**Hand-over note: demolition and sorting grab**

I visited an attachment dealer who sells and hires to demolition contractors. They need a rotating two-shell hydraulic grab for 20 to 35 t excavators, to pull down masonry, sort the rubble and load it. They would take 80 a year.

**Work**
- Opening at least 1,800 mm. Blades at least 1,200 mm wide, but nothing over 1,550 mm overall, for work in tight yards.
- 60 kN at the blades as they meet, and 1,600 kg of rubble carried.
- Closing within 2.5 s on 100 L/min.
- Pieces under 50 mm should fall through the shell backs; pieces over 80 mm must not.
- Endless rotation both ways, 4.8 kNm and 82 degrees a second.
- Operators sweep sideways with the closed grab: 40 kN at the blades, 80 kN with shock.
- Mass 2,100 kg.

**Connections**
- Jaws: 350 bar, 100 to 160 L/min, G3/4. Rotation: 140 bar, 40 L/min, G1/2.
- The first customers' coupler takes an 85 mm pin across a 680 mm gap, and a 40 mm thick hook. Their drawing gives the hook's shape and place.
- The hire fleet has other couplers too. A workshop must be able to refit a grab for one without cutting or welding.

**Site**
- Concrete dust, rain and mud. The driver greases it daily with a hand gun and removes no covers.
- Cutting edges are changed on site, without welding.
- If a hose from the excavator bursts, the jaws must not let go.

**Money and shop**
The dealer's price leaves us 22,000 euros to make one. We are a plate and welding shop with lathes and mills. We have no foundry or forge, and a single line-boring machine that is already busy.

**Design reasoning**

**1. What the grab has to survive**

Four cases size the structure:
- Both shells bite with 60 kN each.
- One shell stalls on a fixed lump, so the whole cylinder force goes through one side of the linkage.
- The shells lift a stone against the underside of the frame: 2 × 60 = 120 kN.
- The closed blades are swept sideways with 80 kN.

**2. One cylinder and a link, or two cylinders**

A cylinder for each shell needs 60 kN × 1.002 m / 0.192 m = 313 kN, a bore of about 107 mm. That means two cylinders, two holding valves, more hoses, and shells that do not keep step. I use one cylinder and a link that ties the shells together. The cost aim decides it.

The cylinder pushes between the right shell's upper pin and the left main pin. Its bore is caught between force and speed:
- 140 mm gives 539 kN and only 52 kN at the blades.
- 180 mm takes 2.8 s to close.
- 160 mm gives 704 kN at 350 bar. With a 192 mm arm at closing, 704 × 0.192 / 2 / 1.002 = 67 kN at each blade. The 185 mm stroke takes 2.2 s.

With the shells wide open the arm is 107 mm, so the grip is weakest there.

**3. Keeping 704 kN out of the frame sides**

The sides' bosses start 308 mm from the middle, a long way out for the main pins to bridge. Two 30 mm tie webs run from pivot to pivot instead, with bosses that reach in to 132 mm. Their net section carries 352,000 / (86 × 30 + 38 × 30) = 95 MPa.

With one shell stalled the link pulls 704 × 192 / 179 = 755 kN, about 145 MPa in each 40 mm bar's lower eye.

The belly plate is 25 mm thick and spans the tie webs. All the frame's pivot bores are 90 mm, so the line borer goes straight through on one size.

**4. Shells that sieve**

A slotted back plate 25 mm thick has little depth in bending. Ribs on edge, 25 mm thick and 42 mm deep where the cross bars pass, have nearly three times the section modulus of a 25 mm square strip. Ten ribs a shell leave 67 mm between faces. A closed band down the middle is the flange of the middle plate.

Sides, middle plate and ribs are 450 HB wear steel. The torsion tube, 159 × 16 mm in S355, takes a bite on one corner: 60 kN × 0.99 m = 59 kNm, or 127 MPa in shear. The hinge lugs reach round it in claws, which run out in toes 10 mm high on the side away from the pivot. Without them each lug would stop under the tube in a blunt edge 21 mm high, and a corner bite would strain the tube's wall there.

The blades are 1,370 mm wide, reversible, and held by eight M20 bolts each.

**5. Turning without end**

The motors stay on the coupler side, so only the two jaw lines cross the rotating joint, through a two-channel swivel. Motors on the turning frame would need four channels.

One large motor would put the full 4,800 / 0.321 = 15 kN on a single pinion. Two 250 cm³ motors halve that. Through 107:20 teeth they give 5.96 kNm at 140 bar before losses, so 4.8 kNm needs 81% efficiency. On 40 L/min they turn 90 degrees a second before leakage.

Trapped oil holds the head. A 170 bar relief valve lets it slip, which limits the load on the teeth.

The sideways sweep loads the bought slewing ring with 80 kN × 1.32 m = 106 kNm. I estimate that it bears 175 kNm.

**6. A coupler bracket that comes off**

Welding the bracket to the rotator would be lighter, but a hirer could not change it. Fourteen M24 bolts hold it to two tapped seats. The seats stand on the rear stand and on two posts. A 20 mm front wall closes the drum between the posts, so their load reaches the ring along its whole foot. Measure the customer's coupler before cutting the hook.

**7. Holding the load when a hose goes**

A counterbalance cartridge sits in the distributor block under the frame top. When the grab opens on 160 L/min, 160 × 160² / (160² − 90²) = 234 L/min comes back through it. It is rated for 240.

**8. Hoses inside the frame**

Two loops of compact spiral hose, 24 mm outside, join block and cylinder. They lie along the frame sides, and 45 degree swept ends lead them clear of the link. The hose's least radius is 100 mm and the loops come down to about 103 mm, so their lengths, 760 and 840 mm, must be kept and the radius measured through the stroke on the first grab.

**9. Pivots in concrete dust**

Case-hardened, grooved bushes run on hardened pins, with a dust seal at each end of every bushed bore and a nipple for each. Their life in dust and mud is to be tested. One 90 mm bush serves 14 places. Only the link's lower pin is smaller, at 75 mm.

**10. Ends of travel**

Opening, the piston lands on the cylinder's base 0.5 mm before the shells' stops touch, so the 481 kN opening force stays inside the cylinder. Closing, the blades meet while the piston is still 6.7 mm short of the gland, which leaves room for blade wear.

**How it is made, at 80 a year**
- Frame, shells, housing and bracket: cut plate welded in jigs. Castings would need patterns and an outside foundry.
- Pivot bores and ring seats: machined after welding. The line borer's hours for this have yet to be set against its free time.
- Pins, bushes, spindle and cylinder parts: turned, then ground or honed where they run. Grinding, honing, hardening, chrome and the eyes' friction welds need outside shops.
- Distributor block: milled from one piece, with its drillings plugged.
- Bought: slewing ring, motors, valves, ball bearings, seals, hoses and screws.

**Assembly and service**
1. Weld, bore and paint; press in the bushes and bolt on the blades.
2. Screw the ring under the housing, fit pinions and motors, and lower the housing on the frame. Drive the ring's other screws from below, through or past the belly plate.
3. Fit the swivel from above and the distributor block from below.
4. Fit the right shell, link and cylinder, then the left shell; lock the pins.
5. Connect hoses, close covers, bolt on the bracket, grease, bleed and test.

A window in the far side reaches the upper pin and, with a loop held aside, the cartridge.

**Check against the brief**

| Target | Verdict |
|---|---|
| Opening 1,800 mm | Met: 2,030 mm |
| Width 1,200 to 1,550 mm | Met: blades 1,370, overall 1,376 mm |
| 60 kN at the blades | To be tested: 67 kN, about 61 after pin friction |
| 1,600 kg of rubble | To be tested, for volume |
| Closing in 2.5 s | Met: 2.2 s |
| Sieving 50 / 80 mm | Met: 67 mm gaps |
| 4.8 kNm, 82 degrees a second | To be tested, for motor efficiency |
| Endless rotation | Met |
| 80 kN sideways | To be tested: about 285 MPa estimated at the rear stand's upper corner, yield 345; the everyday 40 kN gives half that each way, fatigue life not yet shown |
| 2,100 kg | Missed: 270 + 343 + 545 + 2 × 523 + 92 + 74 = 2,370 kg |
| Supply pressures, flows and threads | Connections met; at 160 L/min oil runs at 17 m/s in the 14 mm ports, and at 25 m/s as 234 L/min returns on opening, so losses are to be tested, and the ports widened if they are too high |
| Coupler sizes | Met for pin, gap and hook thickness; the hook's shape and place must still be checked against the customers' drawing |
| Other couplers | Met: bolted bracket |
| Daily greasing | To be tested for reach: no covers to remove, but four nipples need the shells open and others need them shut |
| Edges changed on site | Met: bolts and lock nuts |
| Burst supply hose | To be tested |
| 22,000 euros | Not costed: parts and hours must be added up before release; served by the single cylinder, plate construction and shared bush |

**Trade-offs and weak spots**
- The extra 270 kg buys strength for the one-sided bite and bracing against shaking.
- The counterbalance valve does not protect against a burst of the closing loop inside the frame.
- A full bite on one blade corner may pass yield locally at a hinge lug's weld toe on the torsion tube. Inspect it.
- Severe shaking would overload the rear stand's upper corner.
- The slewing ring rules out prying with the excavator's full force. Ask the dealer whether hirers can keep to that; it stays open.

**To be done next**

The model that follows does not have these changes yet. All four points hold up its release.
1. Bolt the counterbalance valve straight to the cylinder's closing port, so that a burst loop cannot drop the load. Room for it and its pilot line has to be found beside the link.
2. Work out the load of severe shaking and the fatigue from 40 kN sweeps, and thicken the rear stand's upper corners to bear both, or the grab could tear off its bracket. This adds mass.
3. Work out the stress at the toes of the hinge lugs' claws, and reshape the claws until a full corner bite stays below yield there. A crack there could drop a shell. Do the same for the right shell's long levers: they have no claws, still stop under the tube in a blunt edge 21 mm high, and take the corner bite's torque out of the tube.
4. Ask the dealer whether 2,370 kg will do, plus what points 1 to 3 add. On the smallest excavators it comes off the rubble they may lift.

design.py (build123d, millimetres) builds the pieces and their assembly, and ends with product, the parts list, where each made piece names the folder of its shop programs. Its other words: bodies: what moves as one, the first standing still; joins: how the copies of a body hold; joints: a tree, each at 0 in the pose drawn; stops: copies that meet at the end of a range; loops: pins that close a linkage; couples: gears, screws, belts and cables; cables: drawn only; order: each copy with the way it comes from, and how far; show: about six seconds of the product at work; stands: false if it is held, hung or bolted down; mounted: what a wall, door or bench holds; part_of: the larger machine; digs: goes into the ground; carries: the load of its use; yearly: how many are made in a year; spec: the ratings, loads, sizes and flows of such a product; drives: what moves each axis; tools: tool points with their payload. Part 1 of 4:

FILE: design.py
"""Two-shell demolition and sorting grab for 20 to 35 t excavators, fully open and standing on its blades."""
import math

from build123d import *


OPENING, WIDTH = 2030, 1370
PIVOT_X, PIVOT_Z = 380, 775
SWING = 61.6  # of each shell, until the blades meet
HEAD_TURN = -52  # the bracket's low end, from +x

# Shell. Side-view sizes start at its pivot; an "inset" is measured inward from the side plates' back edge.
TUBE_AT, TUBE_D, TUBE_WALL, TUBE_SHORT, TUBE_PLAY = Vector(142, 101), 159, 16, 5, 1
CAP_D, CAP_T = 138, 8
NOSE_R, BACK_R, BACK_FALL, BACK_LEAN = 95, 340, 12.5, 8.5
THROAT_R, THROAT_FALL, THROAT_LEAN, TOE = 270, 19, 6, (84, 77)
SIDE_T, MIDDLE_T = 25, 20
MIDDLE_TOE, MIDDLE_TOE_ANGLE, MIDDLE_TOE_R = 4, -130, 30  # the middle plate reaches on under the tube and runs out there
SIDE_HOLE_D, SIDE_HOLES = 20, [(320, 0), (570, -165), (590, -465)]
RIB_T, RIB_DEPTH, RIB_INSET, RIB_PITCH, RIBS_A_SIDE, RIB_NOSE = 25, 45, 8, 92, 5, 70
STRIP_T, STRIP_INSET, STRIP_W = 12, 9, 150
BAND_T, BAND_W, BAND_INSET = 10, 266, 11
BAR_W, BAR_T, BAR_INSET, BAR_ANGLES = 80, 25, 11, (56, 0)
EAR_HIGH, EAR_TOP, EAR_FOOT, EAR_R = 20, 94, 136, 20
LIP_T, LIP_FROM, LIP_TO, LIP_BEVEL, LIP_LAND = 25, 12, 230, 25, 5
BLADE_W, BLADE_T, BLADE_BEVEL, BLADE_LAND = 170, 25, 45, 4
BLADE_BOLTS, BLADE_PITCH, NUT_POCKET_D, NUT_POCKET = 8, 175, 48, 10
HORN_T, HORN_TOP, HORN_LEAN, HORN_FLAT = 20, 285, 15, 22
STOP_L, STOP_W, STOP_T, STOP_GAP = 80, 40, 20, 0.5  # the piston lands first, so the stops take only knocks from outside

# Levers and linkage
LUG_T, LEVER_Y, LUG_Y, HUB_R, WRAP_R = 50, 51, 256.5, 80, 100
CREST_AT, CREST_R, TAIL_TO, TAIL_LAND = Vector(135, 190), 35, 165, 6
UPPER_ARM, UPPER_ANGLE = 196, 155
LOWER_ARM, LOWER_ANGLE, LOWER_HUB_R = 194.3, -82, 72  # with the shells open, the link's lower eye stands out beside the frame's left foot
CLAW_AT, CLAW_R, CLAW_TOE, CLAW_TO = Vector(128, 86), 94, 10, -5  # hinge lugs and short levers reach round the tube, to this angle
PIN_D, LOWER_PIN_D, PIN_PLAY, PIN_PROUD, PIN_CHAMFER = 90, 75, 0.2, 16, 3  # a pressed bush closes in by 0.07
PIN_LOCK_ANGLE, PIN_LOCK_D, PIN_LOCK_DEPTH, PIN_FLOAT = -115, 19, 15, 1  # a screw in each boss keeps the main pin from turning
PULLER = (16, 24, 30)  # thread, its length and its drilled depth, in the far end of each link pin
BUSH_WALL, BUSH_PRESS, BUSH_GROOVE_W, BUSH_GROOVE, BUSH_HOLE_D = 5, 0.09, 5, 1, 4
DUST_SEAL_W = 4  # one at each end of a bore, beside its bush
LINK_T, LINK_Y, LINK_UPPER_R, LINK_LOWER_R = 40, 102, 80, 70
LINK_WAIST, LINK_BLEND_R, LINK_BLEND_AT = 80, 200, 160
TIE_W, TIE_T, TIE_AT = 180, 15, (175, -22)  # the tie also shields the drawn-out rod from the load
LOCK_L, LOCK_W, LOCK_T, LOCK_BITE, LOCK_HOLE, LOCK_PITCH = 84, 42, 8, 10, 26, 52
THRUST_T, THRUST_PLAY = 5, 0.5  # picked from 4 to 6 thick to suit the weldments; the middle size is drawn
GREASE_UP, GREASE_UPPER, GREASE_EYE = 140, 110, -135  # where nipples point: up out of the frame's ends, with the shells shut
GREASE_ASIDE = 20  # four more stand on the levers' straight front edges, this far past the hub and clear of the eye's thinnest section
NIPPLE_POCKET_D, NIPPLE_POCKET, NIPPLE_SINK = 22, 9, 11.7  # these face the load, so they stand in pockets; they are reached with the shells open

# Frame
FRAME_W, FRAME_T, FRAME_TOP, FRAME_BOTTOM = 720, 20, 1052, 612
FRAME_SHOULDER, FRAME_EAR_R = 318, 66
FOOT = [(262, -163), (337, -184, 20), (368, -176, 10), (368, -108, 8), (353, -103), (353, -90)]
TOP_L, TOP_W, TOP_T = 640, 736, 20
BELLY_L, BELLY_T, BELLY_RISE, BELLY_NOTCH = 470, 25, 5, (110, 322)  # the load is pressed against it; notched for the link
BOSS_D, BOSS_T, BOSS_FLAT, BOSS_SPIGOT = 128, 28, 62, (102, 4)  # the thrust washer hangs on the spigot
TIE_WEB_Y, TIE_WEB_T, TIE_WEB_EAR_R, WEB_BOSS_T = 162, 30, 88, 30  # two webs carry the cylinder's thrust from pin to pin
TIE_WEB_POST, TIE_WEB_DIP = (225, 310), (280, 15, 70)  # their posts stand under the slewing ring
HAUNCH_TO, HAUNCH_TOE, HAUNCH_DROP, HAUNCH_R = 130, 8, 40, 50  # each post flares inward, under the whole width of the ring seat
KNEE_X, KNEE_T, KNEE_H, KNEE_ARCH, KNEE_SNIPE = 276, 20, 200, 40, 15  # four knees tie posts, sides and top together against sway along the blades
DOUBLER_L, DOUBLER_W, DOUBLER_T, DOUBLER_TAPER = 500, 115, 20, (70, 55)  # one under each edge of the frame top bridges from the side to the ring seat
RETAINER_D, RETAINER_T, RETAINER_BOSS_D, RETAINER_BOSS, RETAINER_PILOT = 112, 14, 64, 4, 6
HOLDER, HOLDER_WINDOW, HOLDER_T, HOLDER_AT = (184, 104), (148, 74), 8, (221, 986)
DATA_PLATE, DATA_T, DATA_HOLES = (146, 72), 1, (134, 60)
WINDOW_D, SIDE_COVER_D, COVER_T, SIDE_COVER_BOLTS = 140, 200, 6, 85  # service window in the far side

# Slewing ring and its drive
MODULE, RING_TEETH, PINION_TEETH, BACKLASH = 6, 107, 20, 0.4
RING_Z, RACE_H, RACE_STEP, RING_FACE = 1125, 68, 10, 50
RACE_D, RING_BORE, OUTER_CIRCLE, INNER_CIRCLE, RING_SCREWS, RING_THREAD = 532, 440, 584, 476, 24, 36
BALL_D, BALL_Z, RACE_PLAY = 25, 39, 0.1
SEAT_OD, SEAT_ID, SEAT_SPIGOT = 624, 520, 7
CENTRE_RING_D, CENTRE_RING_WALL, CENTRE_RING_H = 200, 5, 122
MOTOR_ANGLE, MOTOR_SPIGOT_D, MOTOR_SPIGOT, MOTOR_CIRCLE = 12, 101.6, 10, 127  # flange SAE J744 101-4, whose pilot is 9.7 long
MOTOR_D, MOTOR_H, MOTOR_FLANGE, MOTOR_FLANGE_T, MOTOR_PORT_FACE, MOTOR_PORT_Z, MOTOR_PORT_PITCH = 104, 195, 116, 16, 55, 174, 36
SHAFT_D, SHAFT_L, KEY = 32, 66, (10, 8, 45)
VALVE, VALVE_PORT_PITCH, VALVE_PORT_RISE = (40, 104, 100), 64, 46  # a spanner passes between its unions
PINION_Z, PINION_FACE, PINION_SHOULDER_D, PINION_HUB, PINION_POCKET_D = 1138, 55, 57, 15, 48
PINION_BEARING, BEARING_FLOAT = (50, 80, 16), 0.5  # 6010; its outer ring floats, as the motor's shaft locates the pinion
END_WASHER_D, END_WASHER_T, SHAFT_SHORT = 46, 6, 0.5  # the washer clamps the pinion, clear of the shaft's end
LOCK_WASHER = (13, 19.5, 2)  # wedge-lock pair M12

# Rotator housing: x toward the bracket's low end, y across it
DRUM_R, DRUM_T, RIB_R = 362, 12, 385
SKIRT_Z, BASE_Z, BASE_T, UPPER_Z, UPPER_T = 1112, 1200, 25, 1343, 20
POST_X, POST_IN, POST_OUT, WALL_T = 260, 208, 328, 20
REAR_X, REAR_HALF, UPPER_REAR, UPPER_HALF = -250, 345, -280, 357
STAND_HALF, STAND_WINDOW, STAND_SILL = 335, 245, 1427
FRONT_WALL_TOP, FRONT_DRAIN_D = 1353, 20  # behind the guard it closes the drum from post to post, and ends under the relief valve
WEB_Y, WEB_T = 270, 12
NOSE = [(300, 200), (466, 120)]  # of the base plate, under the guard
HATCH, HATCH_X, HATCH_R, TOP_COVER, TOP_COVER_PITCH = (340, 456), -52, 40, (360, 532), (130, 496)  # all four inner jaw unions lie under it
GUARD_FRONT, GUARD_CORNER, GUARD_FOOT, GUARD_HALF, GUARD_TOP, GUARD_T, GUARD_R = 478, 116, 224, 258, 1425, 6, 8
GUARD_BOLT_Y, GUARD_BOLT_Z, GUARD_BOLT_PITCH, GUARD_BOLTS, GUARD_LIP = 241, 1134, 82, 4, 3
JAW_SLEEVE_D, JAW_SLEEVE_Y, JAW_SLEEVE_Z = 50, 195, 1284
TURN_SLEEVE_D, TURN_SLEEVE_Y, TURN_SLEEVE_Z, SLEEVE_L, SLEEVE_OUT, SLEEVE_PLAY = 36, 60, 1396, 50, 18, 0.4
RACE_GREASE_ANGLE, TEETH_GREASE_ANGLE, TEETH_GREASE_Z = -45, 62, 1160
SPOUT_D, SPOUT_WALL, SPOUT_L = 16, 3, 19  # it brings the grease to the teeth
DOWEL_D, DOWEL_L, DOWEL_ANGLES = 12, 30, (90, -90)

# Bracket: x down the slope, z square to the deck, whose top crosses the rotator axis at DECK_Z
DECK_Z, DECK_SLOPE, DECK_FROM, DECK_TO, DECK_HALF, DECK_T = 1625, 19, -440, 592, 340, 25
BOLT_ROWS, DECK_BOLTS, DECK_PITCH, SEAT_W, SEAT_T = (-260, 265), 7, 85, 110, 30  # seats under the deck
CHEEK_T, CHEEK_NOSE_AT, CHEEK_NOSE_R, CHEEK_TOP = 25, Vector(-455, -76), 92, 10
CHEEK_END = [(600, -92, 20), (626, -76, 10), (612, CHEEK_TOP, 45)]
COUPLER_PIN_D, COUPLER_PIN_AT, COUPLER_PIN_PROUD = 85, Vector(-470, -82), 12
CHEEK_STRIP, CHEEK_STRIP_AT, CHEEK_STRIP_TILT = (46, 126, 8), Vector(-312, -76), 10
FACE_X, FACE_LEAN, FACE_L, FACE_T, FACE_HALF, FACE_HOLE = 412, 15, 118, 20, 217, (85, 62, 14)
GUSSET_T, GUSSET_Y, GUSSET_TOE, GUSSET_H = 15, (112, 186), 498, 100
HOOK_T, HOOK = 40, [(400, 0), (540, 0), (462, 176, 85), (330, 170, 60), (286, 120, 8), (320, 102, 30), (400, 100, 20)]
CAM_T, CAM_Y, CAM = 25, 180, [(-430, 0), (-335, 0), (-385, 24, 60), (-430, 14, 10)]
GUARD_BAR_D, GUARD_BAR_DROP, GUARD_BAR_R = 25, 118, 50
GREASE_BLOCK, GREASE_BLOCK_L, GREASE_BLOCK_AT = 35, 50, (588, -66)

# Swivel and distributor block
SWIVEL_D, SWIVEL_H, SWIVEL_FLANGE_D, SWIVEL_FLANGE_T, SWIVEL_CIRCLE = 150, 109, 200, 12, 178
SWIVEL_PILOT_D, SWIVEL_PILOT, SWIVEL_TURN, SWIVEL_SPOT, SWIVEL_LEAD = 110, 10, -45, 4, 3
SPINDLE_D, SPINDLE_FOOT_D, SPINDLE_Z, SPINDLE_TOP, SPINDLE_PLAY = 70, 90, 1122, 1341, 0.08
CHANNEL_Z, CHANNEL_W, CHANNEL_D, CHANNEL_X, GALLERY_D, GALLERY_PAST = (38, 74), 16, 82, 18, 16, 8
SWIVEL_SEAL_Z, SWIVEL_SEAL_W, SWIVEL_SEAL_D = (20, 56, 92), 5, 81
SWIVEL_BEARING, CIRCLIP = (60, 78, 10), (57, 68, 2)  # 61812; DIN 471 60
SWIVEL_COVER_D, SWIVEL_COVER_H, SWIVEL_COVER_ROOM, SWIVEL_COVER_CIRCLE = 124, 14, (74, 9), 104
SPINDLE_SPIGOT_D, BLOCK_COLLAR, DRIVE_PIN, DRIVE_PIN_AT = 80, 5, (10, 24), (21, 21)  # the spigot centres the block; the pin clocks it and drives the spindle
BLOCK, BLOCK_X, MOUNT_AT, BLOCK_SPINDLE_SCREWS = (146, 146, 46), 3, (-52, 54), 29
# Three-port cavity: pilot port above the first seal land, valve port between the two, load port at the nose
CARTRIDGE_X, PILOT_Y, PILOT_D = 47, 44, 9
CAVITY_THREAD_L, CAVITY_STEPS, CAVITY_LEAD = 22, [(31, 40), (29, 86), (27, 105)], 0.7  # each step: diameter, depth
MOUNT_D, MOUNT_SLEEVE_D, MOUNT_PROUD, MOUNT_PRESS = 25, 16, 2, 0.08  # two rubber bushes turn the block and let the spindle follow its housing
FACE_SEAL, FACE_SEAL_DEPTH = (18, 2.5), 1.9

# Cylinder, along its axis from the base eye
BORE, BARREL_D, ROD_D, RUNNING_PLAY, GUIDED_PLAY = 160, 194, 90, 0.1, 0.6  # piston and rod run on guide rings, clear of the iron
EYE_R, EYE_W, EYE_FLAT, EYE_FOOT = 80, 100, 80, 110  # both eyes are friction welded on, over the whole section of neck and rod
BASE_NECK_D, BASE_FROM, BASE_CONE, BARREL_FROM, BARREL_TO, BASE_SPIGOT, LANDING_D = 96, 90, 13, 113, 479, 18, 100  # the cone clears the levers
BARREL_WELD = (14, 8)  # bevel for the weld at the base, deep and wide
PISTON_FROM, PISTON_L, PISTON_THREAD, PISTON_THREAD_L, PISTON_SEAT_D = 146, 62, (64, 3), 38, 66
PISTON_GROOVE, PISTON_GUIDES, PISTON_SCREW_AT = (144, 26, 10), [(155, 4, 15), (155, 43, 15)], 11.5  # grooves: diameter, start, width
GLAND_FROM, GLAND_NOSE_D, GLAND_NOSE_TO, GLAND_THREAD, GLAND_THREAD_FROM, GLAND_FLANGE = 400, 150, 420, (170, 3), 449, 12  # worn blades still meet before the piston lands on it
GLAND_GROOVE, ROD_GROOVE, ROD_GUIDES = (152, 426, 8.4), (105, 456, 12.5), [(95, 405, 20), (95, 430, 20)]
WIPER_GROOVE, WIPER_LIP_D = (98, 481, 6), 93.5  # housing after ISO 6195, open for the wiper's lip
GLAND_BACK_UP, PISTON_BACK_UP = 1.7, 1.4  # rings behind the O-rings: outboard at the gland, on both sides at the piston
SPANNER_D, SPANNER_DEPTH, GLAND_SPANNER, PISTON_SPANNER, GLAND_SCREW_AT = 10, 10, 150, 120, 464
PORT_Z, PORT_ANGLE, PORT_FLAT, PORT_BLOCK, PORT_BACK, PORT_HIGH, PORT_D = (143, 408), 56, 93, (50, 45, 55), 18, 27, 14

# Threads and their holes
G34, G12, M10_FINE, M18_FINE, CARTRIDGE_THREAD = (26.44, 1.814), (20.96, 1.814), (10, 1), (18, 1.5), (33, 2)  # ISO 228 G3/4 and G1/2; DIN 71412 nipple; plug; valve cavity
PITCH = {3: 0.5, 6: 1, 8: 1.25, 10: 1.5, 12: 1.75, 16: 2, 20: 2.5, 24: 3}
CLEAR = {3: 3.4, 6: 6.6, 8: 9, 10: 11, 12: 13.5, 16: 17.5, 20: 22, 24: 26}
SINK_D = 45  # ISO 10642 M20 head
SMALL_LOCK_WASHER, LARGE_LOCK_WASHER = (10.7, 16.6, 2.5), (17, 25.4, 3.4)  # wedge-lock pairs M10 and M16, DIN 25201-4, under the short bolts of guard and covers
JAW_HOSE, INNER_HOSE, TURN_HOSE, GREASE_LINE = 28, 24, 19, 11
JAW_END, TURN_END, GREASE_END = (16, 62), (14, 48), (7, 30)  # hose ends: stud, length beyond it
JAW_UNION = (36, 16)  # across flats, bore
ELBOW_ANGLE, ELBOW_FROM, ELBOW_R, ELBOW_TUBE_D, ELBOW_FERRULE = 45, 38, 30, 20, 30  # swept hose ends at the distributor block
CLOSING_DROP, OPENING_DROP = 20, 45  # each is turned down by this, to lead its loop clear of link and tie webs

UP = (Align.CENTER, Align.CENTER, Align.MIN)
DOWN = (Align.CENTER, Align.CENTER, Align.MAX)


def sin(degrees):
    return math.sin(math.radians(degrees))


def cos(degrees):
    return math.cos(math.radians(degrees))


def tan(degrees):
    return math.tan(math.radians(degrees))


def polar(r, degrees):
    return Vector(r * cos(degrees), r * sin(degrees))


def heading(v):
    return math.degrees(math.atan2(v.Y, v.X))


def row(count, pitch):
    return [(k - (count - 1) / 2) * pitch for k in range(count)]


def crossing(a, along_a, b, along_b):
    """Where two lines meet."""
    return a + along_a * ((b - a).cross(along_b).Z / along_a.cross(along_b).Z)


def tangent_way(a, ra, b, rb):
    """The direction of the tangent from one circle to the next."""
    return heading(b - a) + math.degrees(math.asin((ra - rb) / (b - a).length))


def outline(*nodes):
    """A face bounded by arcs and their tangents, anticlockwise. Each node is (centre, radius): 0 is a corner, a negative radius a hollow."""
    nodes = [(Vector(centre), r) for centre, r in nodes]
    runs, edges = [], []
    for (a, ra), (b, rb) in zip(nodes, nodes[1:] + nodes[:1]):
        way = tangent_way(a, ra, b, rb)
        runs.append((a + polar(ra, way - 90), b + polar(rb, way - 90), way, rb))
    for (start, end, way, r), after in zip(runs, runs[1:] + runs[:1]):
        edges.append(Edge.make_line(start, end))
        if r:
            edges.append(Edge.make_tangent_arc(end, polar(1, way), after[0]))
    return Face(Wire(edges))


def rounded(*corners):
    """A polygon, anticlockwise; a third number rounds that corner."""
    points, nodes = [Vector(*c[:2]) for c in corners], []
    for k, corner in enumerate(corners):
        a, b = (points[k] - points[k - 1]).normalized(), (points[(k + 1) % len(points)] - points[k]).normalized()
        r = math.copysign(corner[2], a.cross(b).Z) if len(corner) > 2 else 0
        nodes.append((points[k] + Vector(-a.Y - b.Y, a.X + b.X) * (r / (1 + a.dot(b))), r))
    return outline(*nodes)


def turned(*profile):
    """The half section (radius, z) of a round piece, ready to revolve."""
    return Face(Wire.make_polygon([(r, 0, z) for r, z in profile]))


def toothed(teeth, backlash):
    """A 20 degree involute wheel with a tooth on +x."""
    pitch_r = MODULE * teeth / 2
    base_r, tip_r, root_r = pitch_r * cos(20), pitch_r + MODULE, pitch_r - 1.25 * MODULE

    def half(r):
        pressure = math.acos(min(base_r / r, 1))
        return math.degrees((math.pi * MODULE / 2 - backlash) / (2 * pitch_r) + tan(20) - math.radians(20) - math.tan(pressure) + pressure)

    low = max(base_r, root_r)
    radii = [low, (3 * low + pitch_r) / 4, pitch_r, (pitch_r + tip_r) / 2, tip_r] if root_r < base_r else [low, pitch_r, tip_r]
    edges = []
    for k in range(teeth):
        at, after = 360 * k / teeth, 360 * (k + 1) / teeth
        for side in (-1, 1):
            flank = [polar(r, at + side * half(r)) for r in radii]
            edges += [Edge.make_three_point_arc(*flank[i:i + 3]) for i in range(0, len(flank) - 1, 2)]
            if root_r < base_r:
                edges.append(Edge.make_line(polar(root_r, at + side * half(low)), flank[0]))
        edges.append(Edge.make_three_point_arc(polar(tip_r, at - half(tip_r)), polar(tip_r, at), polar(tip_r, at + half(tip_r))))
        edges.append(Edge.make_three_point_arc(polar(root_r, at + half(low)), polar(root_r, (at + after) / 2), polar(root_r, after - half(low))))
    wheel = Face(Wire(edges))
    return wheel.fillet_2d(MODULE / 2, [v for v in wheel.vertices() if Vector(v).length < root_r + 0.01]) if root_r < base_r else wheel


def facing(at, way):
    """A place whose +z points out of a face."""
    return Location(Plane(origin=Vector(at), z_dir=Vector(way)))


def drilled(place, d, depth):
    """A blind hole with the drill's point, to subtract."""
    with BuildPart(mode=Mode.PRIVATE) as hole:
        revolve(turned((0, 1), (0, -depth - d / 2 / tan(59)), (d / 2, -depth), (d / 2, 1)), Axis.Z)
    return place * hole.part


def tapped(place, d, pitch, thread, depth):
    """A blind tapped hole: the thread, and the tap drill below it."""
    core = round(d - pitch, 1)
    with BuildPart(mode=Mode.PRIVATE) as hole:
        revolve(turned((0, 1), (0, -depth - core / 2 / tan(59)), (core / 2, -depth), (core / 2, -thread), (d / 2, -thread), (d / 2, 1)), Axis.Z)
    return place * hole.part


# ---- Shell ----

TIP = Vector(OPENING / 2 - PIVOT_X, BLADE_LAND * sin(BACK_LEAN) - PIVOT_Z)
TOP_WAY, TOP_OUT = polar(1, -BACK_FALL), polar(1, 90 - BACK_FALL)
BACK_WAY, BACK_OUT = polar(1, 90 - BACK_LEAN), polar(1, -BACK_LEAN)
BACK_CENTRE = crossing(TUBE_AT + TOP_OUT * (NOSE_R - BACK_R), TOP_WAY, TIP - BACK_OUT * BACK_R, BACK_WAY)
UPPER_AT, LOWER_AT = polar(UPPER_ARM, UPPER_ANGLE), polar(LOWER_ARM, LOWER_ANGLE)
INSIDE_W = WIDTH - 2 * SIDE_T
STRIP_FROM = math.sqrt((TUBE_D / 2) ** 2 - (NOSE_R - STRIP_INSET - STRIP_T) ** 2)  # where it meets the tube
STRIP_TO = STRIP_FROM + STRIP_W
SEAT_R, SEAT_AT = (TUBE_D + TUBE_PLAY) / 2, TUBE_AT + Vector(TUBE_PLAY / 2, 0)  # the tube lies against the pivot's side of its holes
BLADE_HOLES = row(BLADE_BOLTS, BLADE_PITCH)
RIB_YS = [side * ((BAND_W - RIB_T) / 2 + (k + 1) * RIB_PITCH) for side in (-1, 1) for k in range(RIBS_A_SIDE)]


def on_top(along, inset):
    """A point of the shell's top run, measured from the tube."""
    return TUBE_AT + TOP_WAY * along + TOP_OUT * (NOSE_R - inset)


def on_back(along, inset):
    """A point of the shell's lower run, measured from the blade's edge."""
    return TIP + BACK_WAY * along - BACK_OUT * inset


THROAT_CENTRE = crossing(TUBE_AT + polar(NOSE_R + THROAT_R, -90 - THROAT_FALL), polar(1, -THROAT_FALL),
                         on_back(*TOE) + polar(THROAT_R, 180 + THROAT_LEAN), polar(1, 90 + THROAT_LEAN))
LIP_SEAT = [(on_back(*TOE), 0), (on_back(LIP_FROM + LIP_BEVEL, LIP_T + 3), 0), (on_back(LIP_FROM + LIP_BEVEL, LIP_T), 0), (on_back(LIP_TO, LIP_T), 0)]
HORN_EDGE = TUBE_AT + polar(NOSE_R, 180 + HORN_LEAN)
HORN_PEAK = HORN_EDGE + polar((HORN_TOP - HORN_EDGE.Y) / cos(HORN_LEAN), 90 + HORN_LEAN)


def make_side_plate():
    with BuildPart() as part:
        with BuildSketch():
            add(outline((TUBE_AT, NOSE_R), (THROAT_CENTRE, -THROAT_R), *LIP_SEAT, (on_back(LIP_TO, 0), 0), (BACK_CENTRE, BACK_R)))
            for angle in BAR_ANGLES:  # ears that shield the cross bars' ends
                with Locations(Location(BACK_CENTRE, angle)):
                    add(rounded((BACK_R - EAR_HIGH / 2, -EAR_FOOT / 2), (BACK_R + EAR_HIGH, -EAR_TOP / 2, EAR_R),
                                (BACK_R + EAR_HIGH, EAR_TOP / 2, EAR_R), (BACK_R - EAR_HIGH / 2, EAR_FOOT / 2)))
            with Locations(SEAT_AT):
                Circle(SEAT_R, mode=Mode.SUBTRACT)
            with Locations(*SIDE_HOLES):
                Circle(SIDE_HOLE_D / 2, mode=Mode.SUBTRACT)
        extrude(amount=SIDE_T)
    return part.part


def make_middle_plate():
    inset = BAND_INSET + BAND_T
    with BuildPart() as part:
        with BuildSketch():
            add(outline((on_top(STRIP_FROM + 15, inset), 0), (TUBE_AT, 0), (TUBE_AT + polar(TUBE_D / 2 + MIDDLE_TOE, MIDDLE_TOE_ANGLE), 0),
                        (TUBE_AT + polar(NOSE_R - MIDDLE_TOE_R, -90 - THROAT_FALL), MIDDLE_TOE_R), (THROAT_CENTRE, -THROAT_R), *LIP_SEAT, (on_back(LIP_TO, inset), 0), (BACK_CENTRE, BACK_R - inset)))
            with Locations(TUBE_AT):
                Circle(TUBE_D / 2, mode=Mode.SUBTRACT)
            with Locations(*SIDE_HOLES):
                Circle(SIDE_HOLE_D / 2, mode=Mode.SUBTRACT)
        extrude(amount=MIDDLE_T)
    return part.part


def make_rib():
    under, inner = STRIP_INSET + STRIP_T, RIB_INSET + RIB_DEPTH
    with BuildPart() as part:
        with BuildSketch():
            add(outline((on_top(STRIP_TO, RIB_INSET), 0), (on_top(STRIP_TO, under), 0), (on_top(STRIP_FROM + 15, under), 0), (on_top(STRIP_FROM, inner), 0),
                        (on_top(STRIP_FROM, inner + STRIP_T), 0), (BACK_CENTRE, inner - BACK_R), (on_back(LIP_TO, inner), 0), (on_back(LIP_TO - RIB_NOSE, LIP_T + 4), 0),
                        (on_back(LIP_TO - RIB_NOSE, LIP_T), 0), (on_back(LIP_TO, LIP_T), 0), (on_back(LIP_TO, RIB_INSET), 0), (BACK_CENTRE, BACK_R - RIB_INSET)))
            with Locations(TUBE_AT):
                Circle(TUBE_D / 2, mode=Mode.SUBTRACT)
            for angle in BAR_ANGLES:  # flats for the cross bars
                with Locations(Location(BACK_CENTRE + polar(BACK_R - BAR_INSET + BAR_T / 2, angle), angle)):
                    Rectangle(BAR_T, 2 * BAR_W, mode=Mode.SUBTRACT)
        extrude(amount=RIB_T)
    return part.part


def make_middle_band():
    inner = BAND_INSET + BAND_T
    with BuildPart() as part:
        extrude(outline((on_top(STRIP_TO, BAND_INSET), 0), (on_top(STRIP_TO, inner), 0), (BACK_CENTRE, inner - BACK_R),
                        (on_back(LIP_TO, inner), 0), (on_back(LIP_TO, BAND_INSET), 0), (BACK_CENTRE, BACK_R - BAND_INSET)), BAND_W)
    return part.part


def make_top_strip():
    with BuildPart() as part:
        Box(STRIP_W, STRIP_T, INSIDE_W)
    return part.part


def make_cross_bar():
    with BuildPart() as part:
        Box(BAR_T, BAR_W, INSIDE_W)
    return part.part


def make_torsion_tube():
    with BuildPart() as part:
        with BuildSketch():
            Circle(TUBE_D / 2)
            Circle(TUBE_D / 2 - TUBE_WALL, mode=Mode.SUBTRACT)
        extrude(amount=WIDTH / 2 - TUBE_SHORT, both=True)
    return part.part


def make_tube_cap():
    with BuildPart() as part:
        Cylinder(CAP_D / 2, CAP_T, align=UP)
    return part.part


LIP_SECTION = [(LIP_FROM, 0), (LIP_TO, 0), (LIP_TO, LIP_T), (LIP_FROM + LIP_BEVEL, LIP_T), (LIP_FROM, LIP_LAND)]
BLADE_SECTION = [(-BLADE_W / 2, 0), (BLADE_W / 2, 0), (BLADE_W / 2, BLADE_LAND), (BLADE_W / 2 - BLADE_BEVEL, BLADE_T), (BLADE_BEVEL - BLADE_W / 2, BLADE_T), (-BLADE_W / 2, BLADE_LAND)]


def make_lip():
    """x along the blade, y up the shell from the blade's edge, z into the shell."""
    with BuildPart() as part:
        with BuildSketch(Plane.YZ):
            Polygon(*LIP_SECTION, align=None)
        extrude(amount=WIDTH / 2, both=True)
        with Locations(*[(x, BLADE_W / 2, LIP_T) for x in BLADE_HOLES]):
            CounterBoreHole(CLEAR[20] / 2, NUT_POCKET_D / 2, NUT_POCKET)
    return part.part


def make_blade():
    """Reversible: both edges are bevelled."""
    with BuildPart() as part:
        with BuildSketch(Plane.YZ):
            Polygon(*BLADE_SECTION, align=None)
        extrude(amount=WIDTH / 2, both=True)
        with Locations(*[(x, 0, BLADE_T) for x in BLADE_HOLES]):
            CounterSinkHole(CLEAR[20] / 2, SINK_D / 2, counter_sink_angle=90)
    return part.part


def saddle():
    """What a plate leaves free to sit on the tube and the top strip."""
    with BuildSketch(mode=Mode.PRIVATE) as sketch:
        with Locations(SEAT_AT):
            Circle(SEAT_R)
        add(outline(*[(on_top(*p), 0) for p in ((STRIP_FROM, STRIP_INSET), (STRIP_FROM, 3 * NOSE_R), (2 * STRIP_TO, 3 * NOSE_R), (2 * STRIP_TO, STRIP_INSET))]))
    return sketch.sketch


def tail(to):
    """From under the tube round to the end of a plate on the top strip."""
    return [(on_top(STRIP_FROM + 1, NOSE_R + WRAP_R - 5), 0), (on_top(to, STRIP_INSET + 1), 0), (on_top(to, STRIP_INSET - TAIL_LAND), 0)]


def make_horn():
    with BuildPart() as part:
        with BuildSketch():
            add(outline((HORN_PEAK + Vector(HORN_FLAT, 0), 0), (HORN_PEAK, 0), (TUBE_AT, NOSE_R), *tail(STRIP_TO)))
            add(saddle(), mode=Mode.SUBTRACT)
        extrude(amount=HORN_T)
    return part.part


def claw(hub):
    """It leads the front edge from a lug's or lever's hub round the tube, to run out in a low toe."""
    with BuildSketch(mode=Mode.PRIVATE) as sketch:
        add(outline(hub, (CLAW_AT, CLAW_R), (TUBE_AT + polar(TUBE_D / 2 + CLAW_TOE, CLAW_TO), 0), (TUBE_AT, 0)))
        with Locations(SEAT_AT):
            Circle(SEAT_R, mode=Mode.SUBTRACT)
    return sketch.sketch


def bush_od(d):
    return d + 2 * BUSH_WALL


def front_way(at, hub, under):
    """Where the straight edge from a lever's hub to the tube faces."""
    return tangent_way(at, hub, *under) - 90


# Each bore of a lug or lever: centre, pin, radius of its hub, where its nipple points
LUG_BORES = [(Vector(), PIN_D, HUB_R, GREASE_UP)]
LONG_BORES = [(Vector(), PIN_D, HUB_R, front_way(Vector(), HUB_R, tail(TAIL_TO)[0])), (UPPER_AT, PIN_D, HUB_R, GREASE_UPPER)]
SHORT_BORES = [(Vector(), PIN_D, HUB_R, GREASE_UP), (LOWER_AT, LOWER_PIN_D, LOWER_HUB_R, front_way(LOWER_AT, LOWER_HUB_R, (CLAW_AT, CLAW_R)))]


def grease_ways(bores):
    """For each bore: where its grease hole enters the edge, how deep its nipple is sunk, and how far it is to the bush."""
    ways = []
    for at, d, hub, way in bores:
        sunk, aside = (NIPPLE_SINK, GREASE_ASIDE) if way < 0 else (0, 0)
        mouth = at + polar(hub, way) + polar(aside, way + 90) + Vector(0, 0, LUG_T / 2)
        ways.append((facing(mouth, polar(1, way)), sunk, hub - math.sqrt((bush_od(d) / 2) ** 2 - aside ** 2)))
    return ways


def nipple_places(bores):
    return [place * Pos(0, 0, -sunk) for place, sunk, _ in grease_ways(bores)]


def lever(nodes, bores, clawed=False):
    with BuildPart() as part:
        with BuildSketch():
            add(outline(*nodes, *tail(TAIL_TO), (CREST_AT, CREST_R)))
            add(saddle(), mode=Mode.SUBTRACT)
            if clawed:
                add(claw(nodes[-1]))
            for at, d, _, _ in bores:
                with Locations(at):
                    Circle(bush_od(d) / 2, mode=Mode.SUBTRACT)
        extrude(amount=LUG_T)
        chamfer([e for e in part.edges().filter_by(GeomType.CIRCLE) if e.is_closed], 1)
        for place, sunk, wall in grease_ways(bores):
            add(tapped(place, *M10_FINE, sunk + 10, wall + 3), mode=Mode.SUBTRACT)
            if sunk:
                add(drilled(place, NIPPLE_POCKET_D, NIPPLE_POCKET), mode=Mode.SUBTRACT)
    return part.part


def make_hinge_lug():
    return lever([(Vector(), HUB_R)], LUG_BORES, clawed=True)


def make_long_lever():
    return lever([(UPPER_AT, HUB_R), (Vector(), HUB_R)], LONG_BORES)


def make_short_lever():
    return lever([(Vector(), HUB_R), (LOWER_AT, LOWER_HUB_R)], SHORT_BORES, clawed=True)


def make_stop_block():
    with BuildPart() as part:
        Box(STOP_T, STOP_W, STOP_L)
    return part.part


# ---- Frame ----

FRAME_EDGE = tangent_way(Vector(PIVOT_X, 0), FRAME_EAR_R, Vector(FRAME_SHOULDER, FRAME_TOP - PIVOT_Z), 0)  # direction of the sloping ends
STOP_AT = HORN_PEAK + polar(STOP_L / 2, HORN_LEAN - 90) + polar(STOP_T / 2, 180 + HORN_LEAN)
STOP_FACE = Vector(PIVOT_X, 0) + STOP_AT + polar(STOP_T / 2 + STOP_GAP, 180 + HORN_LEAN)
PAD_L, PAD_MITRE = 70, FRAME_EDGE - 90 - HORN_LEAN
PAD_AT = Vector(FRAME_SHOULDER, FRAME_TOP - PIVOT_Z) - polar(PAD_L / 2 + 10, FRAME_EDGE)
PAD_T = (crossing(PAD_AT, polar(1, FRAME_EDGE - 90), STOP_FACE, polar(1, 90 + HORN_LEAN)) - PAD_AT).length
UPPER_PIN = Vector(PIVOT_X, 0) + UPPER_AT  # from the frame's middle at pivot height
LOWER_PIN = Vector(-PIVOT_X - LOWER_AT.X, LOWER_AT.Y)
WINDOW_X, WINDOW_Z = round(UPPER_PIN.X), round(UPPER_PIN.Y)
SIDE_COVER_HOLES = [(x, z) for x in (-WINDOW_X, 0, WINDOW_X) for z in (-SIDE_COVER_BOLTS, SIDE_COVER_BOLTS)]
DATA_SCREWS = [(sx * DATA_HOLES[0] / 2, sz * DATA_HOLES[1] / 2) for sx in (-1, 1) for sz in (-1, 1)]
OUTER_SCREWS = [polar(OUTER_CIRCLE / 2, k * 360 / RING_SCREWS) for k in range(RING_SCREWS)]
INNER_SCREWS = [polar(INNER_CIRCLE / 2, (k + 0.5) * 360 / RING_SCREWS) for k in range(RING_SCREWS)]
BLOCK_HOLES = [(MOUNT_AT[0], side * MOUNT_AT[1]) for side in (-1, 1)]
SPINDLE_SCREWS = [(0, y) for y in row(2, 2 * BLOCK_SPINDLE_SCREWS)]
SEAT_Z = FRAME_TOP + TOP_T
SEAT_H = RING_Z - SEAT_Z
HEAD_HOLE_D, DRAIN_D, DRAIN_AT = 26, 20, 160
ACCESS_D, ACCESS_AT = 32, (0, INNER_CIRCLE / 2)  # slewing brings each screw of the inner race over it
DRIVER_HOLES = [*[(at.X, at.Y) for at in OUTER_SCREWS if abs(at.X) < BELLY_L / 2], *BLOCK_HOLES, *SPINDLE_SCREWS, ACCESS_AT]  # in the belly plate, under each screw
BELLY_Z = FRAME_BOTTOM + BELLY_RISE


def frame_side():
    with BuildSketch(mode=Mode.PRIVATE) as sketch:
        add(rounded((0, FRAME_BOTTOM - PIVOT_Z), *FOOT, (0, FOOT[-1][1])))
        add(outline(((0, FOOT[-1][1]), 0), (FOOT[-1], 0), ((PIVOT_X, 0), FRAME_EAR_R), ((FRAME_SHOULDER, FRAME_TOP - PIVOT_Z), 0), ((0, FRAME_TOP - PIVOT_Z), 0)))
        mirror(about=Plane.YZ)
        with Locations((-PIVOT_X, 0), (PIVOT_X, 0)):
            Circle(PIN_D / 2, mode=Mode.SUBTRACT)
    return sketch.sketch


def make_near_side():
    with BuildPart() as part:
        extrude(frame_side(), FRAME_T, dir=(0, 0, 1))
        chamfer([e for e in part.edges().filter_by(GeomType.CIRCLE).group_by(Axis.Z)[-1] if e.is_closed], 1)
        for x, z in DATA_SCREWS:
            add(tapped(Pos(HOLDER_AT[0] + x, HOLDER_AT[1] - PIVOT_Z + z, FRAME_T), 3, PITCH[3], 7, 9), mode=Mode.SUBTRACT)
    return part.part


def make_far_side():
    with BuildPart() as part:
        extrude(frame_side(), FRAME_T, dir=(0, 0, 1))
        chamfer([e for e in part.edges().filter_by(GeomType.CIRCLE).group_by(Axis.Z)[0] if e.is_closed], 1)
        with BuildSketch():
            with Locations((0, WINDOW_Z)):
                SlotCenterToCenter(2 * WINDOW_X, WINDOW_D)
                with Locations(*SIDE_COVER_HOLES):
                    Circle(10 / 2)
        extrude(amount=FRAME_T, mode=Mode.SUBTRACT)
    return part.part


def make_side_cover():
    with BuildPart() as part:
        with BuildSketch():
            SlotCenterToCenter(2 * WINDOW_X, SIDE_COVER_D)
            with Locations(*SIDE_COVER_HOLES):
                Circle(CLEAR[10] / 2, mode=Mode.SUBTRACT)
        extrude(amount=COVER_T)
    return part.part


def make_frame_top():
    with BuildPart() as part:
        with BuildSketch():
            RectangleRounded(TOP_L, TOP_W, 5)
            Circle(SPINDLE_FOOT_D / 2 + 1, mode=Mode.SUBTRACT)
            with Locations(*OUTER_SCREWS):  # the ring screws' heads sink into these
                Circle(HEAD_HOLE_D / 2, mode=Mode.SUBTRACT)
            with Locations(*BLOCK_HOLES):
                Circle(12 / 2, mode=Mode.SUBTRACT)
            with Locations(ACCESS_AT):
                Circle(ACCESS_D / 2, mode=Mode.SUBTRACT)
            with PolarLocations(DRAIN_AT, 4, 45):  # drains
                Circle(DRAIN_D / 2, mode=Mode.SUBTRACT)
        extrude(amount=TOP_T)
    return part.part


def make_top_doubler():
    """Its straight edge lies against a side, and its hollow edge follows the ring seat's bore."""
    x, side, (taper_x, taper_y) = DOUBLER_L / 2, FRAME_W / 2 - FRAME_T, DOUBLER_TAPER
    inner = side - DOUBLER_W
    with BuildPart() as part:
        with BuildSketch():
            add(rounded((taper_x - x, inner, 30), (x - taper_x, inner, 30), (x, inner + taper_y, 30), (x, side), (-x, side), (-x, inner + taper_y, 30)))
            Circle(SEAT_ID / 2, mode=Mode.SUBTRACT)
            with Locations(*[at for at in OUTER_SCREWS if at.Y > inner]):  # the ring screws' heads pass through these
                Circle(HEAD_HOLE_D / 2, mode=Mode.SUBTRACT)
        extrude(amount=DOUBLER_T)
    return part.part


def make_belly_plate():
    x, y, notch_x, notch_y = BELLY_L / 2, FRAME_W / 2 - FRAME_T, BELLY_NOTCH[0] - BELLY_L / 2, BELLY_NOTCH[1] / 2
    with BuildPart() as part:
        extrude(rounded((-x, -y), (x, -y), (x, y), (-x, y), (-x, notch_y, 10), (notch_x, notch_y, 20), (notch_x, -notch_y, 20), (-x, -notch_y, 10)), BELLY_T)
        with Locations(*DRIVER_HOLES):
            Hole(HEAD_HOLE_D / 2)
    return part.part


def make_tie_web():
    """Between its posts it dips, to let the upper pin and the hoses pass."""
    (inner, outer), (dip_x, dip_z, dip_r) = TIE_WEB_POST, TIE_WEB_DIP
    foot, bottom, top = BELLY_L / 2 - 10, BELLY_Z + BELLY_T - PIVOT_Z, FRAME_TOP - PIVOT_Z
    haunch = [(dip_x, dip_z, dip_r), (inner + (dip_x - inner) * HAUNCH_DROP / (top - dip_z), top - HAUNCH_DROP, HAUNCH_R), (HAUNCH_TO, top - HAUNCH_TOE), (HAUNCH_TO, top)]
    with BuildPart() as part:
        with BuildSketch():
            add(outline(((-foot, bottom), 0), ((foot, bottom), 0), ((PIVOT_X, 0), TIE_WEB_EAR_R), ((outer, top), 0), ((-outer, top), 0), ((-PIVOT_X, 0), TIE_WEB_EAR_R)))
            add(rounded(*haunch, *[(-x, *rest) for x, *rest in haunch[::-1]]), mode=Mode.SUBTRACT)
            with Locations((-PIVOT_X, 0), (PIVOT_X, 0)):
                Circle(PIN_D / 2, mode=Mode.SUBTRACT)
        extrude(amount=TIE_WEB_T)
        chamfer([e for e in part.edges().filter_by(GeomType.CIRCLE).group_by(Axis.Z)[0] if e.is_closed], 1)
    return part.part


KNEE_W = FRAME_W / 2 - FRAME_T - TIE_WEB_Y - TIE_WEB_T


def make_knee():
    """It hangs from y = 0, between a post and a side. Its upper corners clear their welds, and its free edge is arched to soften the toes."""
    half, toe = KNEE_W / 2, KNEE_W / 2 - KNEE_SNIPE
    with BuildPart() as part:
        with BuildSketch():
            with BuildLine():
                Polyline((toe, -KNEE_H), (half, -KNEE_H), (half, -KNEE_SNIPE), (toe, 0), (-toe, 0), (-half, -KNEE_SNIPE), (-half, -KNEE_H), (-toe, -KNEE_H))
                ThreePointArc((-toe, -KNEE_H), (0, KNEE_ARCH - KNEE_H), (toe, -KNEE_H))
            make_face()
        extrude(amount=KNEE_T, dir=(0, 0, 1))
    return part.part


def make_web_boss():
    """It doubles a tie web's eye, on the side toward the cylinder."""
    with BuildPart() as part:
        with BuildSketch():
            Circle(BOSS_D / 2)
            Circle(PIN_D / 2, mode=Mode.SUBTRACT)
        extrude(amount=WEB_BOSS_T)
        chamfer(part.edges().group_by(Axis.Z)[-1].sort_by(SortBy.RADIUS)[0], 1)
    return part.part


BOSS_SCREW = facing((BOSS_FLAT, 0, BOSS_T / 2), (1, 0, 0))


def make_pivot_boss():
    with BuildPart() as part:
        with BuildSketch():
            Circle(BOSS_D / 2)
            Circle(PIN_D / 2, mode=Mode.SUBTRACT)
        extrude(amount=BOSS_T)
        with BuildSketch(Plane.XY.offset(BOSS_T)):
            Circle(BOSS_SPIGOT[0] / 2)
            Circle(PIN_D / 2, mode=Mode.SUBTRACT)
        extrude(amount=BOSS_SPIGOT[1])
        chamfer(part.edges().group_by(Axis.Z)[-1], 1)
        split(bisect_by=Plane.YZ.offset(BOSS_FLAT), keep=Keep.BOTTOM)
        add(drilled(BOSS_SCREW, 16, BOSS_FLAT - PIN_D / 2 + 3), mode=Mode.SUBTRACT)
    return part.part


def make_ring_seat():
    with BuildPart() as part:
        revolve(turned((SEAT_ID / 2, 0), (SEAT_OD / 2, 0), (SEAT_OD / 2, SEAT_H), (RACE_D / 2 - 0.05, SEAT_H), (RACE_D / 2 - 0.05, SEAT_H + SEAT_SPIGOT - 1),
                       (RACE_D / 2 - 1.05, SEAT_H + SEAT_SPIGOT), (SEAT_ID / 2, SEAT_H + SEAT_SPIGOT)), Axis.Z)
        with Locations(*OUTER_SCREWS):
            Hole(CLEAR[16] / 2)
    return part.part


def make_centre_ring():
    with BuildPart() as part:
        with BuildSketch():
            Circle(CENTRE_RING_D / 2)
            Circle(CENTRE_RING_D / 2 - CENTRE_RING_WALL, mode=Mode.SUBTRACT)
        extrude(amount=CENTRE_RING_H)
    return part.part


def make_stop_pad():
    rise = PAD_L / 2 * tan(PAD_MITRE)
    with BuildPart() as part:
        with BuildSketch(Plane.XZ):
            Polygon((-PAD_L / 2, 0), (PAD_L / 2, 0), (PAD_L / 2, PAD_T + rise), (-PAD_L / 2, PAD_T - rise), align=None)
        extrude(amount=STOP_W / 2, both=True)
    return part.part


def make_plate_holder():
    with BuildPart() as part:
        with BuildSketch():
            RectangleRounded(*HOLDER, 4)
            RectangleRounded(*HOLDER_WINDOW, 3, mode=Mode.SUBTRACT)
        extrude(amount=HOLDER_T)
    return part.part


def make_data_plate():
    with BuildPart() as part:
        with BuildSketch():
            RectangleRounded(*DATA_PLATE, 3)
            with Locations(*DATA_SCREWS):
                Circle(CLEAR[3] / 2, mode=Mode.SUBTRACT)
        extrude(amount=DATA_T)
    return part.part


# ---- Pins, bushes and link ----

MAIN_PIN_L = FRAME_W + PIN_FLOAT - 2 * RETAINER_PILOT
PIN_LOCKS = [facing((PIN_D / 2, 0, MAIN_PIN_L / 2 + z), (1, 0, 0)) for z in row(2, FRAME_W - 2 * FRAME_T - BOSS_T)]
LINK_OUT = LINK_Y + LINK_T
LINK_PIN_L = 2 * LINK_OUT + PIN_PROUD
LINK_L, LINK_ANGLE = (UPPER_PIN - LOWER_PIN).length, heading(UPPER_PIN - LOWER_PIN)
PIN_THREAD, PIN_DRILL = 36, 44
LOCK_SLOT = LOCK_T + 0.3
BUSH_L = LUG_T - 2 * DUST_SEAL_W


def pin_profile(d, length):
    r = (d - PIN_PLAY) / 2
    return [(0, 0), (r - PIN_CHAMFER / 2, 0), (r, PIN_CHAMFER), (r, length - PIN_CHAMFER), (r - PIN_CHAMFER / 2, length), (0, length)]

def make_main_pin():
    with BuildPart() as part:
        revolve(turned(*pin_profile(PIN_D, MAIN_PIN_L)), Axis.Z)
        for place in (Rot(180, 0, 0), Pos(0, 0, MAIN_PIN_L)):
            add(tapped(place, 20, PITCH[20], PIN_THREAD, PIN_DRILL), mode=Mode.SUBTRACT)
        for place in PIN_LOCKS:
            add(drilled(place, PIN_LOCK_D, PIN_LOCK_DEPTH), mode=Mode.SUBTRACT)
    return part.part


def link_pin(d):
    with BuildPart() as part:
        revolve(turned(*pin_profile(d, LINK_PIN_L)), Axis.Z)
        with Locations((d / 2 - LOCK_BITE, 0, 2 * LINK_OUT)):  # slot for the lock plate, DIN 15058
            Box(d, d, LOCK_SLOT, align=(Align.MIN, Align.CENTER, Align.MIN), mode=Mode.SUBTRACT)
        add(tapped(Pos(0, 0, LINK_PIN_L), PULLER[0], PITCH[PULLER[0]], *PULLER[1:]), mode=Mode.SUBTRACT)
    return part.part


def make_upper_pin():
    return link_pin(PIN_D)


def make_lower_pin():
    return link_pin(LOWER_PIN_D)


def make_lock_plate():
    with BuildPart() as part:
        with BuildSketch():
            RectangleRounded(LOCK_W, LOCK_L, 4, align=(Align.MIN, Align.CENTER))
            with Locations(*[(LOCK_HOLE, y) for y in row(2, LOCK_PITCH)]):
                Circle(CLEAR[12] / 2, mode=Mode.SUBTRACT)
        extrude(amount=LOCK_T)
    return part.part


def bush(d):
    r, outer, a, b = d / 2, (bush_od(d) + BUSH_PRESS) / 2, (BUSH_L - BUSH_GROOVE_W) / 2, (BUSH_L + BUSH_GROOVE_W) / 2
    with BuildPart() as part:
        revolve(turned((r + 1, 0), (outer - 1, 0), (outer, 2), (outer, a), (outer - BUSH_GROOVE, a), (outer - BUSH_GROOVE, b), (outer, b), (outer, BUSH_L - 2), (outer - 1, BUSH_L),
                       (r + 1, BUSH_L), (r, BUSH_L - 1), (r, b), (r + BUSH_GROOVE, b), (r + BUSH_GROOVE, a), (r, a), (r, 1)), Axis.Z)
        with Locations(facing((0, 0, BUSH_L / 2), (0, 1, 0))):  # grease passes from the outer groove to the inner
            Hole(BUSH_HOLE_D / 2, outer + 1)
    return part.part


def make_large_bush():
    return bush(PIN_D)


def make_small_bush():
    return bush(LOWER_PIN_D)


def make_thrust_washer():
    with BuildPart() as part:
        with BuildSketch():
            Circle(BOSS_D / 2)
            Circle((BOSS_SPIGOT[0] + THRUST_PLAY) / 2, mode=Mode.SUBTRACT)
        extrude(amount=THRUST_T)
    return part.part


RETAINER_TOP = RETAINER_T + RETAINER_BOSS
RETAINER_PROFILE = [((PIN_D - PIN_PLAY) / 2 - 1, -RETAINER_PILOT), ((PIN_D - PIN_PLAY) / 2, 1 - RETAINER_PILOT), ((PIN_D - PIN_PLAY) / 2, 0), (RETAINER_D / 2, 0),
                    (RETAINER_D / 2, RETAINER_T - 4), (RETAINER_D / 2 - 4, RETAINER_T), (RETAINER_BOSS_D / 2 + 2, RETAINER_T), (RETAINER_BOSS_D / 2 - 2, RETAINER_TOP)]


def make_retainer():
    with BuildPart() as part:
        revolve(turned((0, -RETAINER_PILOT), *RETAINER_PROFILE, (0, RETAINER_TOP)), Axis.Z)
        with Locations((0, 0, RETAINER_TOP)):
            CounterSinkHole(CLEAR[20] / 2, SINK_D / 2, counter_sink_angle=90)
    return part.part


LOCK_EDGES = [LOWER_PIN_D / 2 - LOCK_BITE, LINK_L - PIN_D / 2 + LOCK_BITE]
LOCK_HOLES = [(x, y) for x in (LOCK_EDGES[0] + LOCK_HOLE, LOCK_EDGES[1] - LOCK_HOLE) for y in row(2, LOCK_PITCH)]


def make_link_bar():
    blends, y = (LINK_BLEND_AT, LINK_L - LINK_BLEND_AT), LINK_WAIST / 2 + LINK_BLEND_R
    with BuildPart() as part:
        with BuildSketch():
            add(outline(((0, 0), LINK_LOWER_R), *[((x, -y), -LINK_BLEND_R) for x in blends], ((LINK_L, 0), LINK_UPPER_R), *[((x, y), -LINK_BLEND_R) for x in blends[::-1]]))
            Circle(LOWER_PIN_D / 2, mode=Mode.SUBTRACT)
            with Locations((LINK_L, 0)):
                Circle(PIN_D / 2, mode=Mode.SUBTRACT)
        extrude(amount=LINK_T)
        chamfer([e for e in part.edges().filter_by(GeomType.CIRCLE) if e.is_closed], 1)
        with Locations(*LOCK_HOLES):
            Hole(12 / 2)
    return part.part


def make_link_tie():
    with BuildPart() as part:
        Box(TIE_W, TIE_T, 2 * LINK_Y)
    return part.part


# ---- Cylinder: each piece lies on its z axis, at its place with the rod drawn in ----

CYLINDER_WAY = Vector(-PIVOT_X, 0) - UPPER_PIN
CYLINDER_L = CYLINDER_WAY.length
STROKE = round((Vector(2 * PIVOT_X, 0) + polar(UPPER_ARM, UPPER_ANGLE - SWING)).length - CYLINDER_L, 1)
PISTON_TO, ROD_TO, GLAND_TO = PISTON_FROM + PISTON_L, CYLINDER_L - EYE_FLAT, BARREL_TO + GLAND_FLANGE
ROD_R, SPIGOT_R, PISTON_R, GLAND_R = (ROD_D - RUNNING_PLAY) / 2, (BORE - RUNNING_PLAY) / 2, (BORE - GUIDED_PLAY) / 2, (ROD_D + GUIDED_PLAY) / 2
ROD_SEAL_GROOVE = (61.2, PISTON_TO - 13, 4 + 2 * PISTON_BACK_UP)
BASE_OUTSIDE = [(BASE_NECK_D / 2, EYE_FLAT), (BASE_NECK_D / 2, BASE_FROM - 3), (BASE_NECK_D / 2 + 3, BASE_FROM), (BARREL_D / 2, BASE_FROM + BASE_CONE)]
BASE_INSIDE = [(BARREL_D / 2, BARREL_FROM - BARREL_WELD[1]), (BARREL_D / 2 - BARREL_WELD[0], BARREL_FROM), (SPIGOT_R, BARREL_FROM), (SPIGOT_R, BARREL_FROM + BASE_SPIGOT - 1),
               (SPIGOT_R - 1, BARREL_FROM + BASE_SPIGOT), (LANDING_D / 2, BARREL_FROM + BASE_SPIGOT), (LANDING_D / 2, PISTON_FROM - 1), (LANDING_D / 2 - 1, PISTON_FROM)]
BARREL_RELIEF = GLAND_THREAD_FROM - 6


def groove(r, spec):
    """The corners of a seal groove in a face of radius r, in rising z."""
    d, start, width = spec
    return [(r, start), (d / 2, start), (d / 2, start + width), (r, start + width)]


def make_eye():
    """Its foot faces +x."""
    with BuildPart() as part:
        with BuildSketch():
            add(outline(((0, 0), EYE_R), ((EYE_FLAT, -EYE_FOOT / 2), 0), ((EYE_FLAT, EYE_FOOT / 2), 0)))
            Circle(bush_od(PIN_D) / 2, mode=Mode.SUBTRACT)
        extrude(amount=EYE_W)
        chamfer([e for e in part.edges().filter_by(GeomType.CIRCLE) if e.is_closed], 1)
        add(tapped(EYE_NIPPLE, *M10_FINE, 10, EYE_R - bush_od(PIN_D) / 2 + 2), mode=Mode.SUBTRACT)
    return part.part


EYE_NIPPLE = facing(polar(EYE_R, GREASE_EYE) + Vector(0, 0, EYE_W / 2), polar(1, GREASE_EYE))


def make_cylinder_base():
    """The piston lands on its boss when the shells are open, so that the opening force stays inside the cylinder."""
    with BuildPart() as part:
        revolve(turned((0, EYE_FLAT), *BASE_OUTSIDE, *BASE_INSIDE, (0, PISTON_FROM)), Axis.Z)
    return part.part


PORT_TURNS = (-PORT_ANGLE, PORT_ANGLE)  # from +x, the barrel's upper side
PORT_SPANS = [(PORT_Z[0] - PORT_BACK, PORT_Z[0] - PORT_BACK + PORT_BLOCK[2]), (PORT_Z[1] + PORT_BACK - PORT_BLOCK[2], PORT_Z[1] + PORT_BACK)]
GLAND_SCREW = facing((-BARREL_D / 2, 0, GLAND_SCREW_AT), (-1, 0, 0))
PISTON_SCREW = facing((-PISTON_R, 0, PISTON_FROM + PISTON_SCREW_AT), (-1, 0, 0))
PISTON_SCREW_SINK, LOCKING_L = 30, 12
LOCKING_SCREWS = [GLAND_SCREW * Pos(0, 0, LOCKING_L + (GLAND_THREAD[0] - BARREL_D) / 2), PISTON_SCREW * Pos(0, 0, LOCKING_L + PISTON_THREAD[0] / 2 - PISTON_R)]  # their tips bear on the threads


def make_barrel():
    r, outer, thread = BORE / 2, BARREL_D / 2, GLAND_THREAD[0] / 2
    with BuildPart() as part:
        revolve(turned((r, BARREL_FROM), (outer - BARREL_WELD[0], BARREL_FROM), (outer, BARREL_FROM + BARREL_WELD[1]), (outer, BARREL_TO), (thread, BARREL_TO), (thread, GLAND_THREAD_FROM),
                       (thread + 0.5, GLAND_THREAD_FROM), (thread + 0.5, BARREL_RELIEF), (r + 1.5, BARREL_RELIEF), (r, BARREL_RELIEF - 5)), Axis.Z)
        for turn, z, (start, end) in zip(PORT_TURNS, PORT_Z, PORT_SPANS):
            with Locations(Rot(0, 0, turn) * Pos(PORT_FLAT, 0, (start + end) / 2)):
                Box(outer, outer, end - start, align=(Align.MIN, Align.CENTER, Align.CENTER), mode=Mode.SUBTRACT)
            add(drilled(facing(polar(PORT_FLAT, turn) + Vector(0, 0, z), polar(1, turn)), PORT_D, PORT_FLAT - r + 2), mode=Mode.SUBTRACT)
        add(drilled(GLAND_SCREW, 8, outer - thread + 1), mode=Mode.SUBTRACT)
    return part.part


PORT_OUTLET = Pos(PORT_HIGH, 0, PORT_BLOCK[2] - PORT_BACK)
PORT_THREAD, PORT_DRILL = 19, 24


def make_port_block():
    """It stands on x = 0, over the barrel's hole."""
    with BuildPart() as part:
        with Locations((0, 0, -PORT_BACK)):
            Box(*PORT_BLOCK, align=(Align.MIN, Align.CENTER, Align.MIN))
        add(tapped(PORT_OUTLET, *G34, PORT_THREAD, PORT_DRILL), mode=Mode.SUBTRACT)
        add(drilled(PORT_OUTLET, PORT_D + 2, PORT_BLOCK[2] - PORT_BACK + GALLERY_PAST), mode=Mode.SUBTRACT)
        add(drilled(facing((0, 0, 0), (-1, 0, 0)), PORT_D, PORT_HIGH), mode=Mode.SUBTRACT)
    return part.part


ROD_THREAD_TO, ROD_RELIEF_D = PISTON_FROM + PISTON_THREAD_L - 6, 59.5


def make_piston_rod():
    thread, seat = PISTON_THREAD[0] / 2, (PISTON_SEAT_D - RUNNING_PLAY) / 2
    with BuildPart() as part:
        revolve(turned((0, PISTON_FROM), (thread - 2.5, PISTON_FROM), (thread, PISTON_FROM + 2.5), *groove(thread, (ROD_RELIEF_D, ROD_THREAD_TO, 6)),
                       (seat, ROD_THREAD_TO + 8), *groove(seat, ROD_SEAL_GROOVE), (seat, PISTON_TO), (ROD_R - 2, PISTON_TO), (ROD_R, PISTON_TO + 6),
                       (ROD_R, ROD_TO), (0, ROD_TO)), Axis.Z)
    return part.part


PISTON_GROOVES = [(d, PISTON_FROM + start, width) for d, start, width in (PISTON_GUIDES[0], PISTON_GROOVE, PISTON_GUIDES[1])]
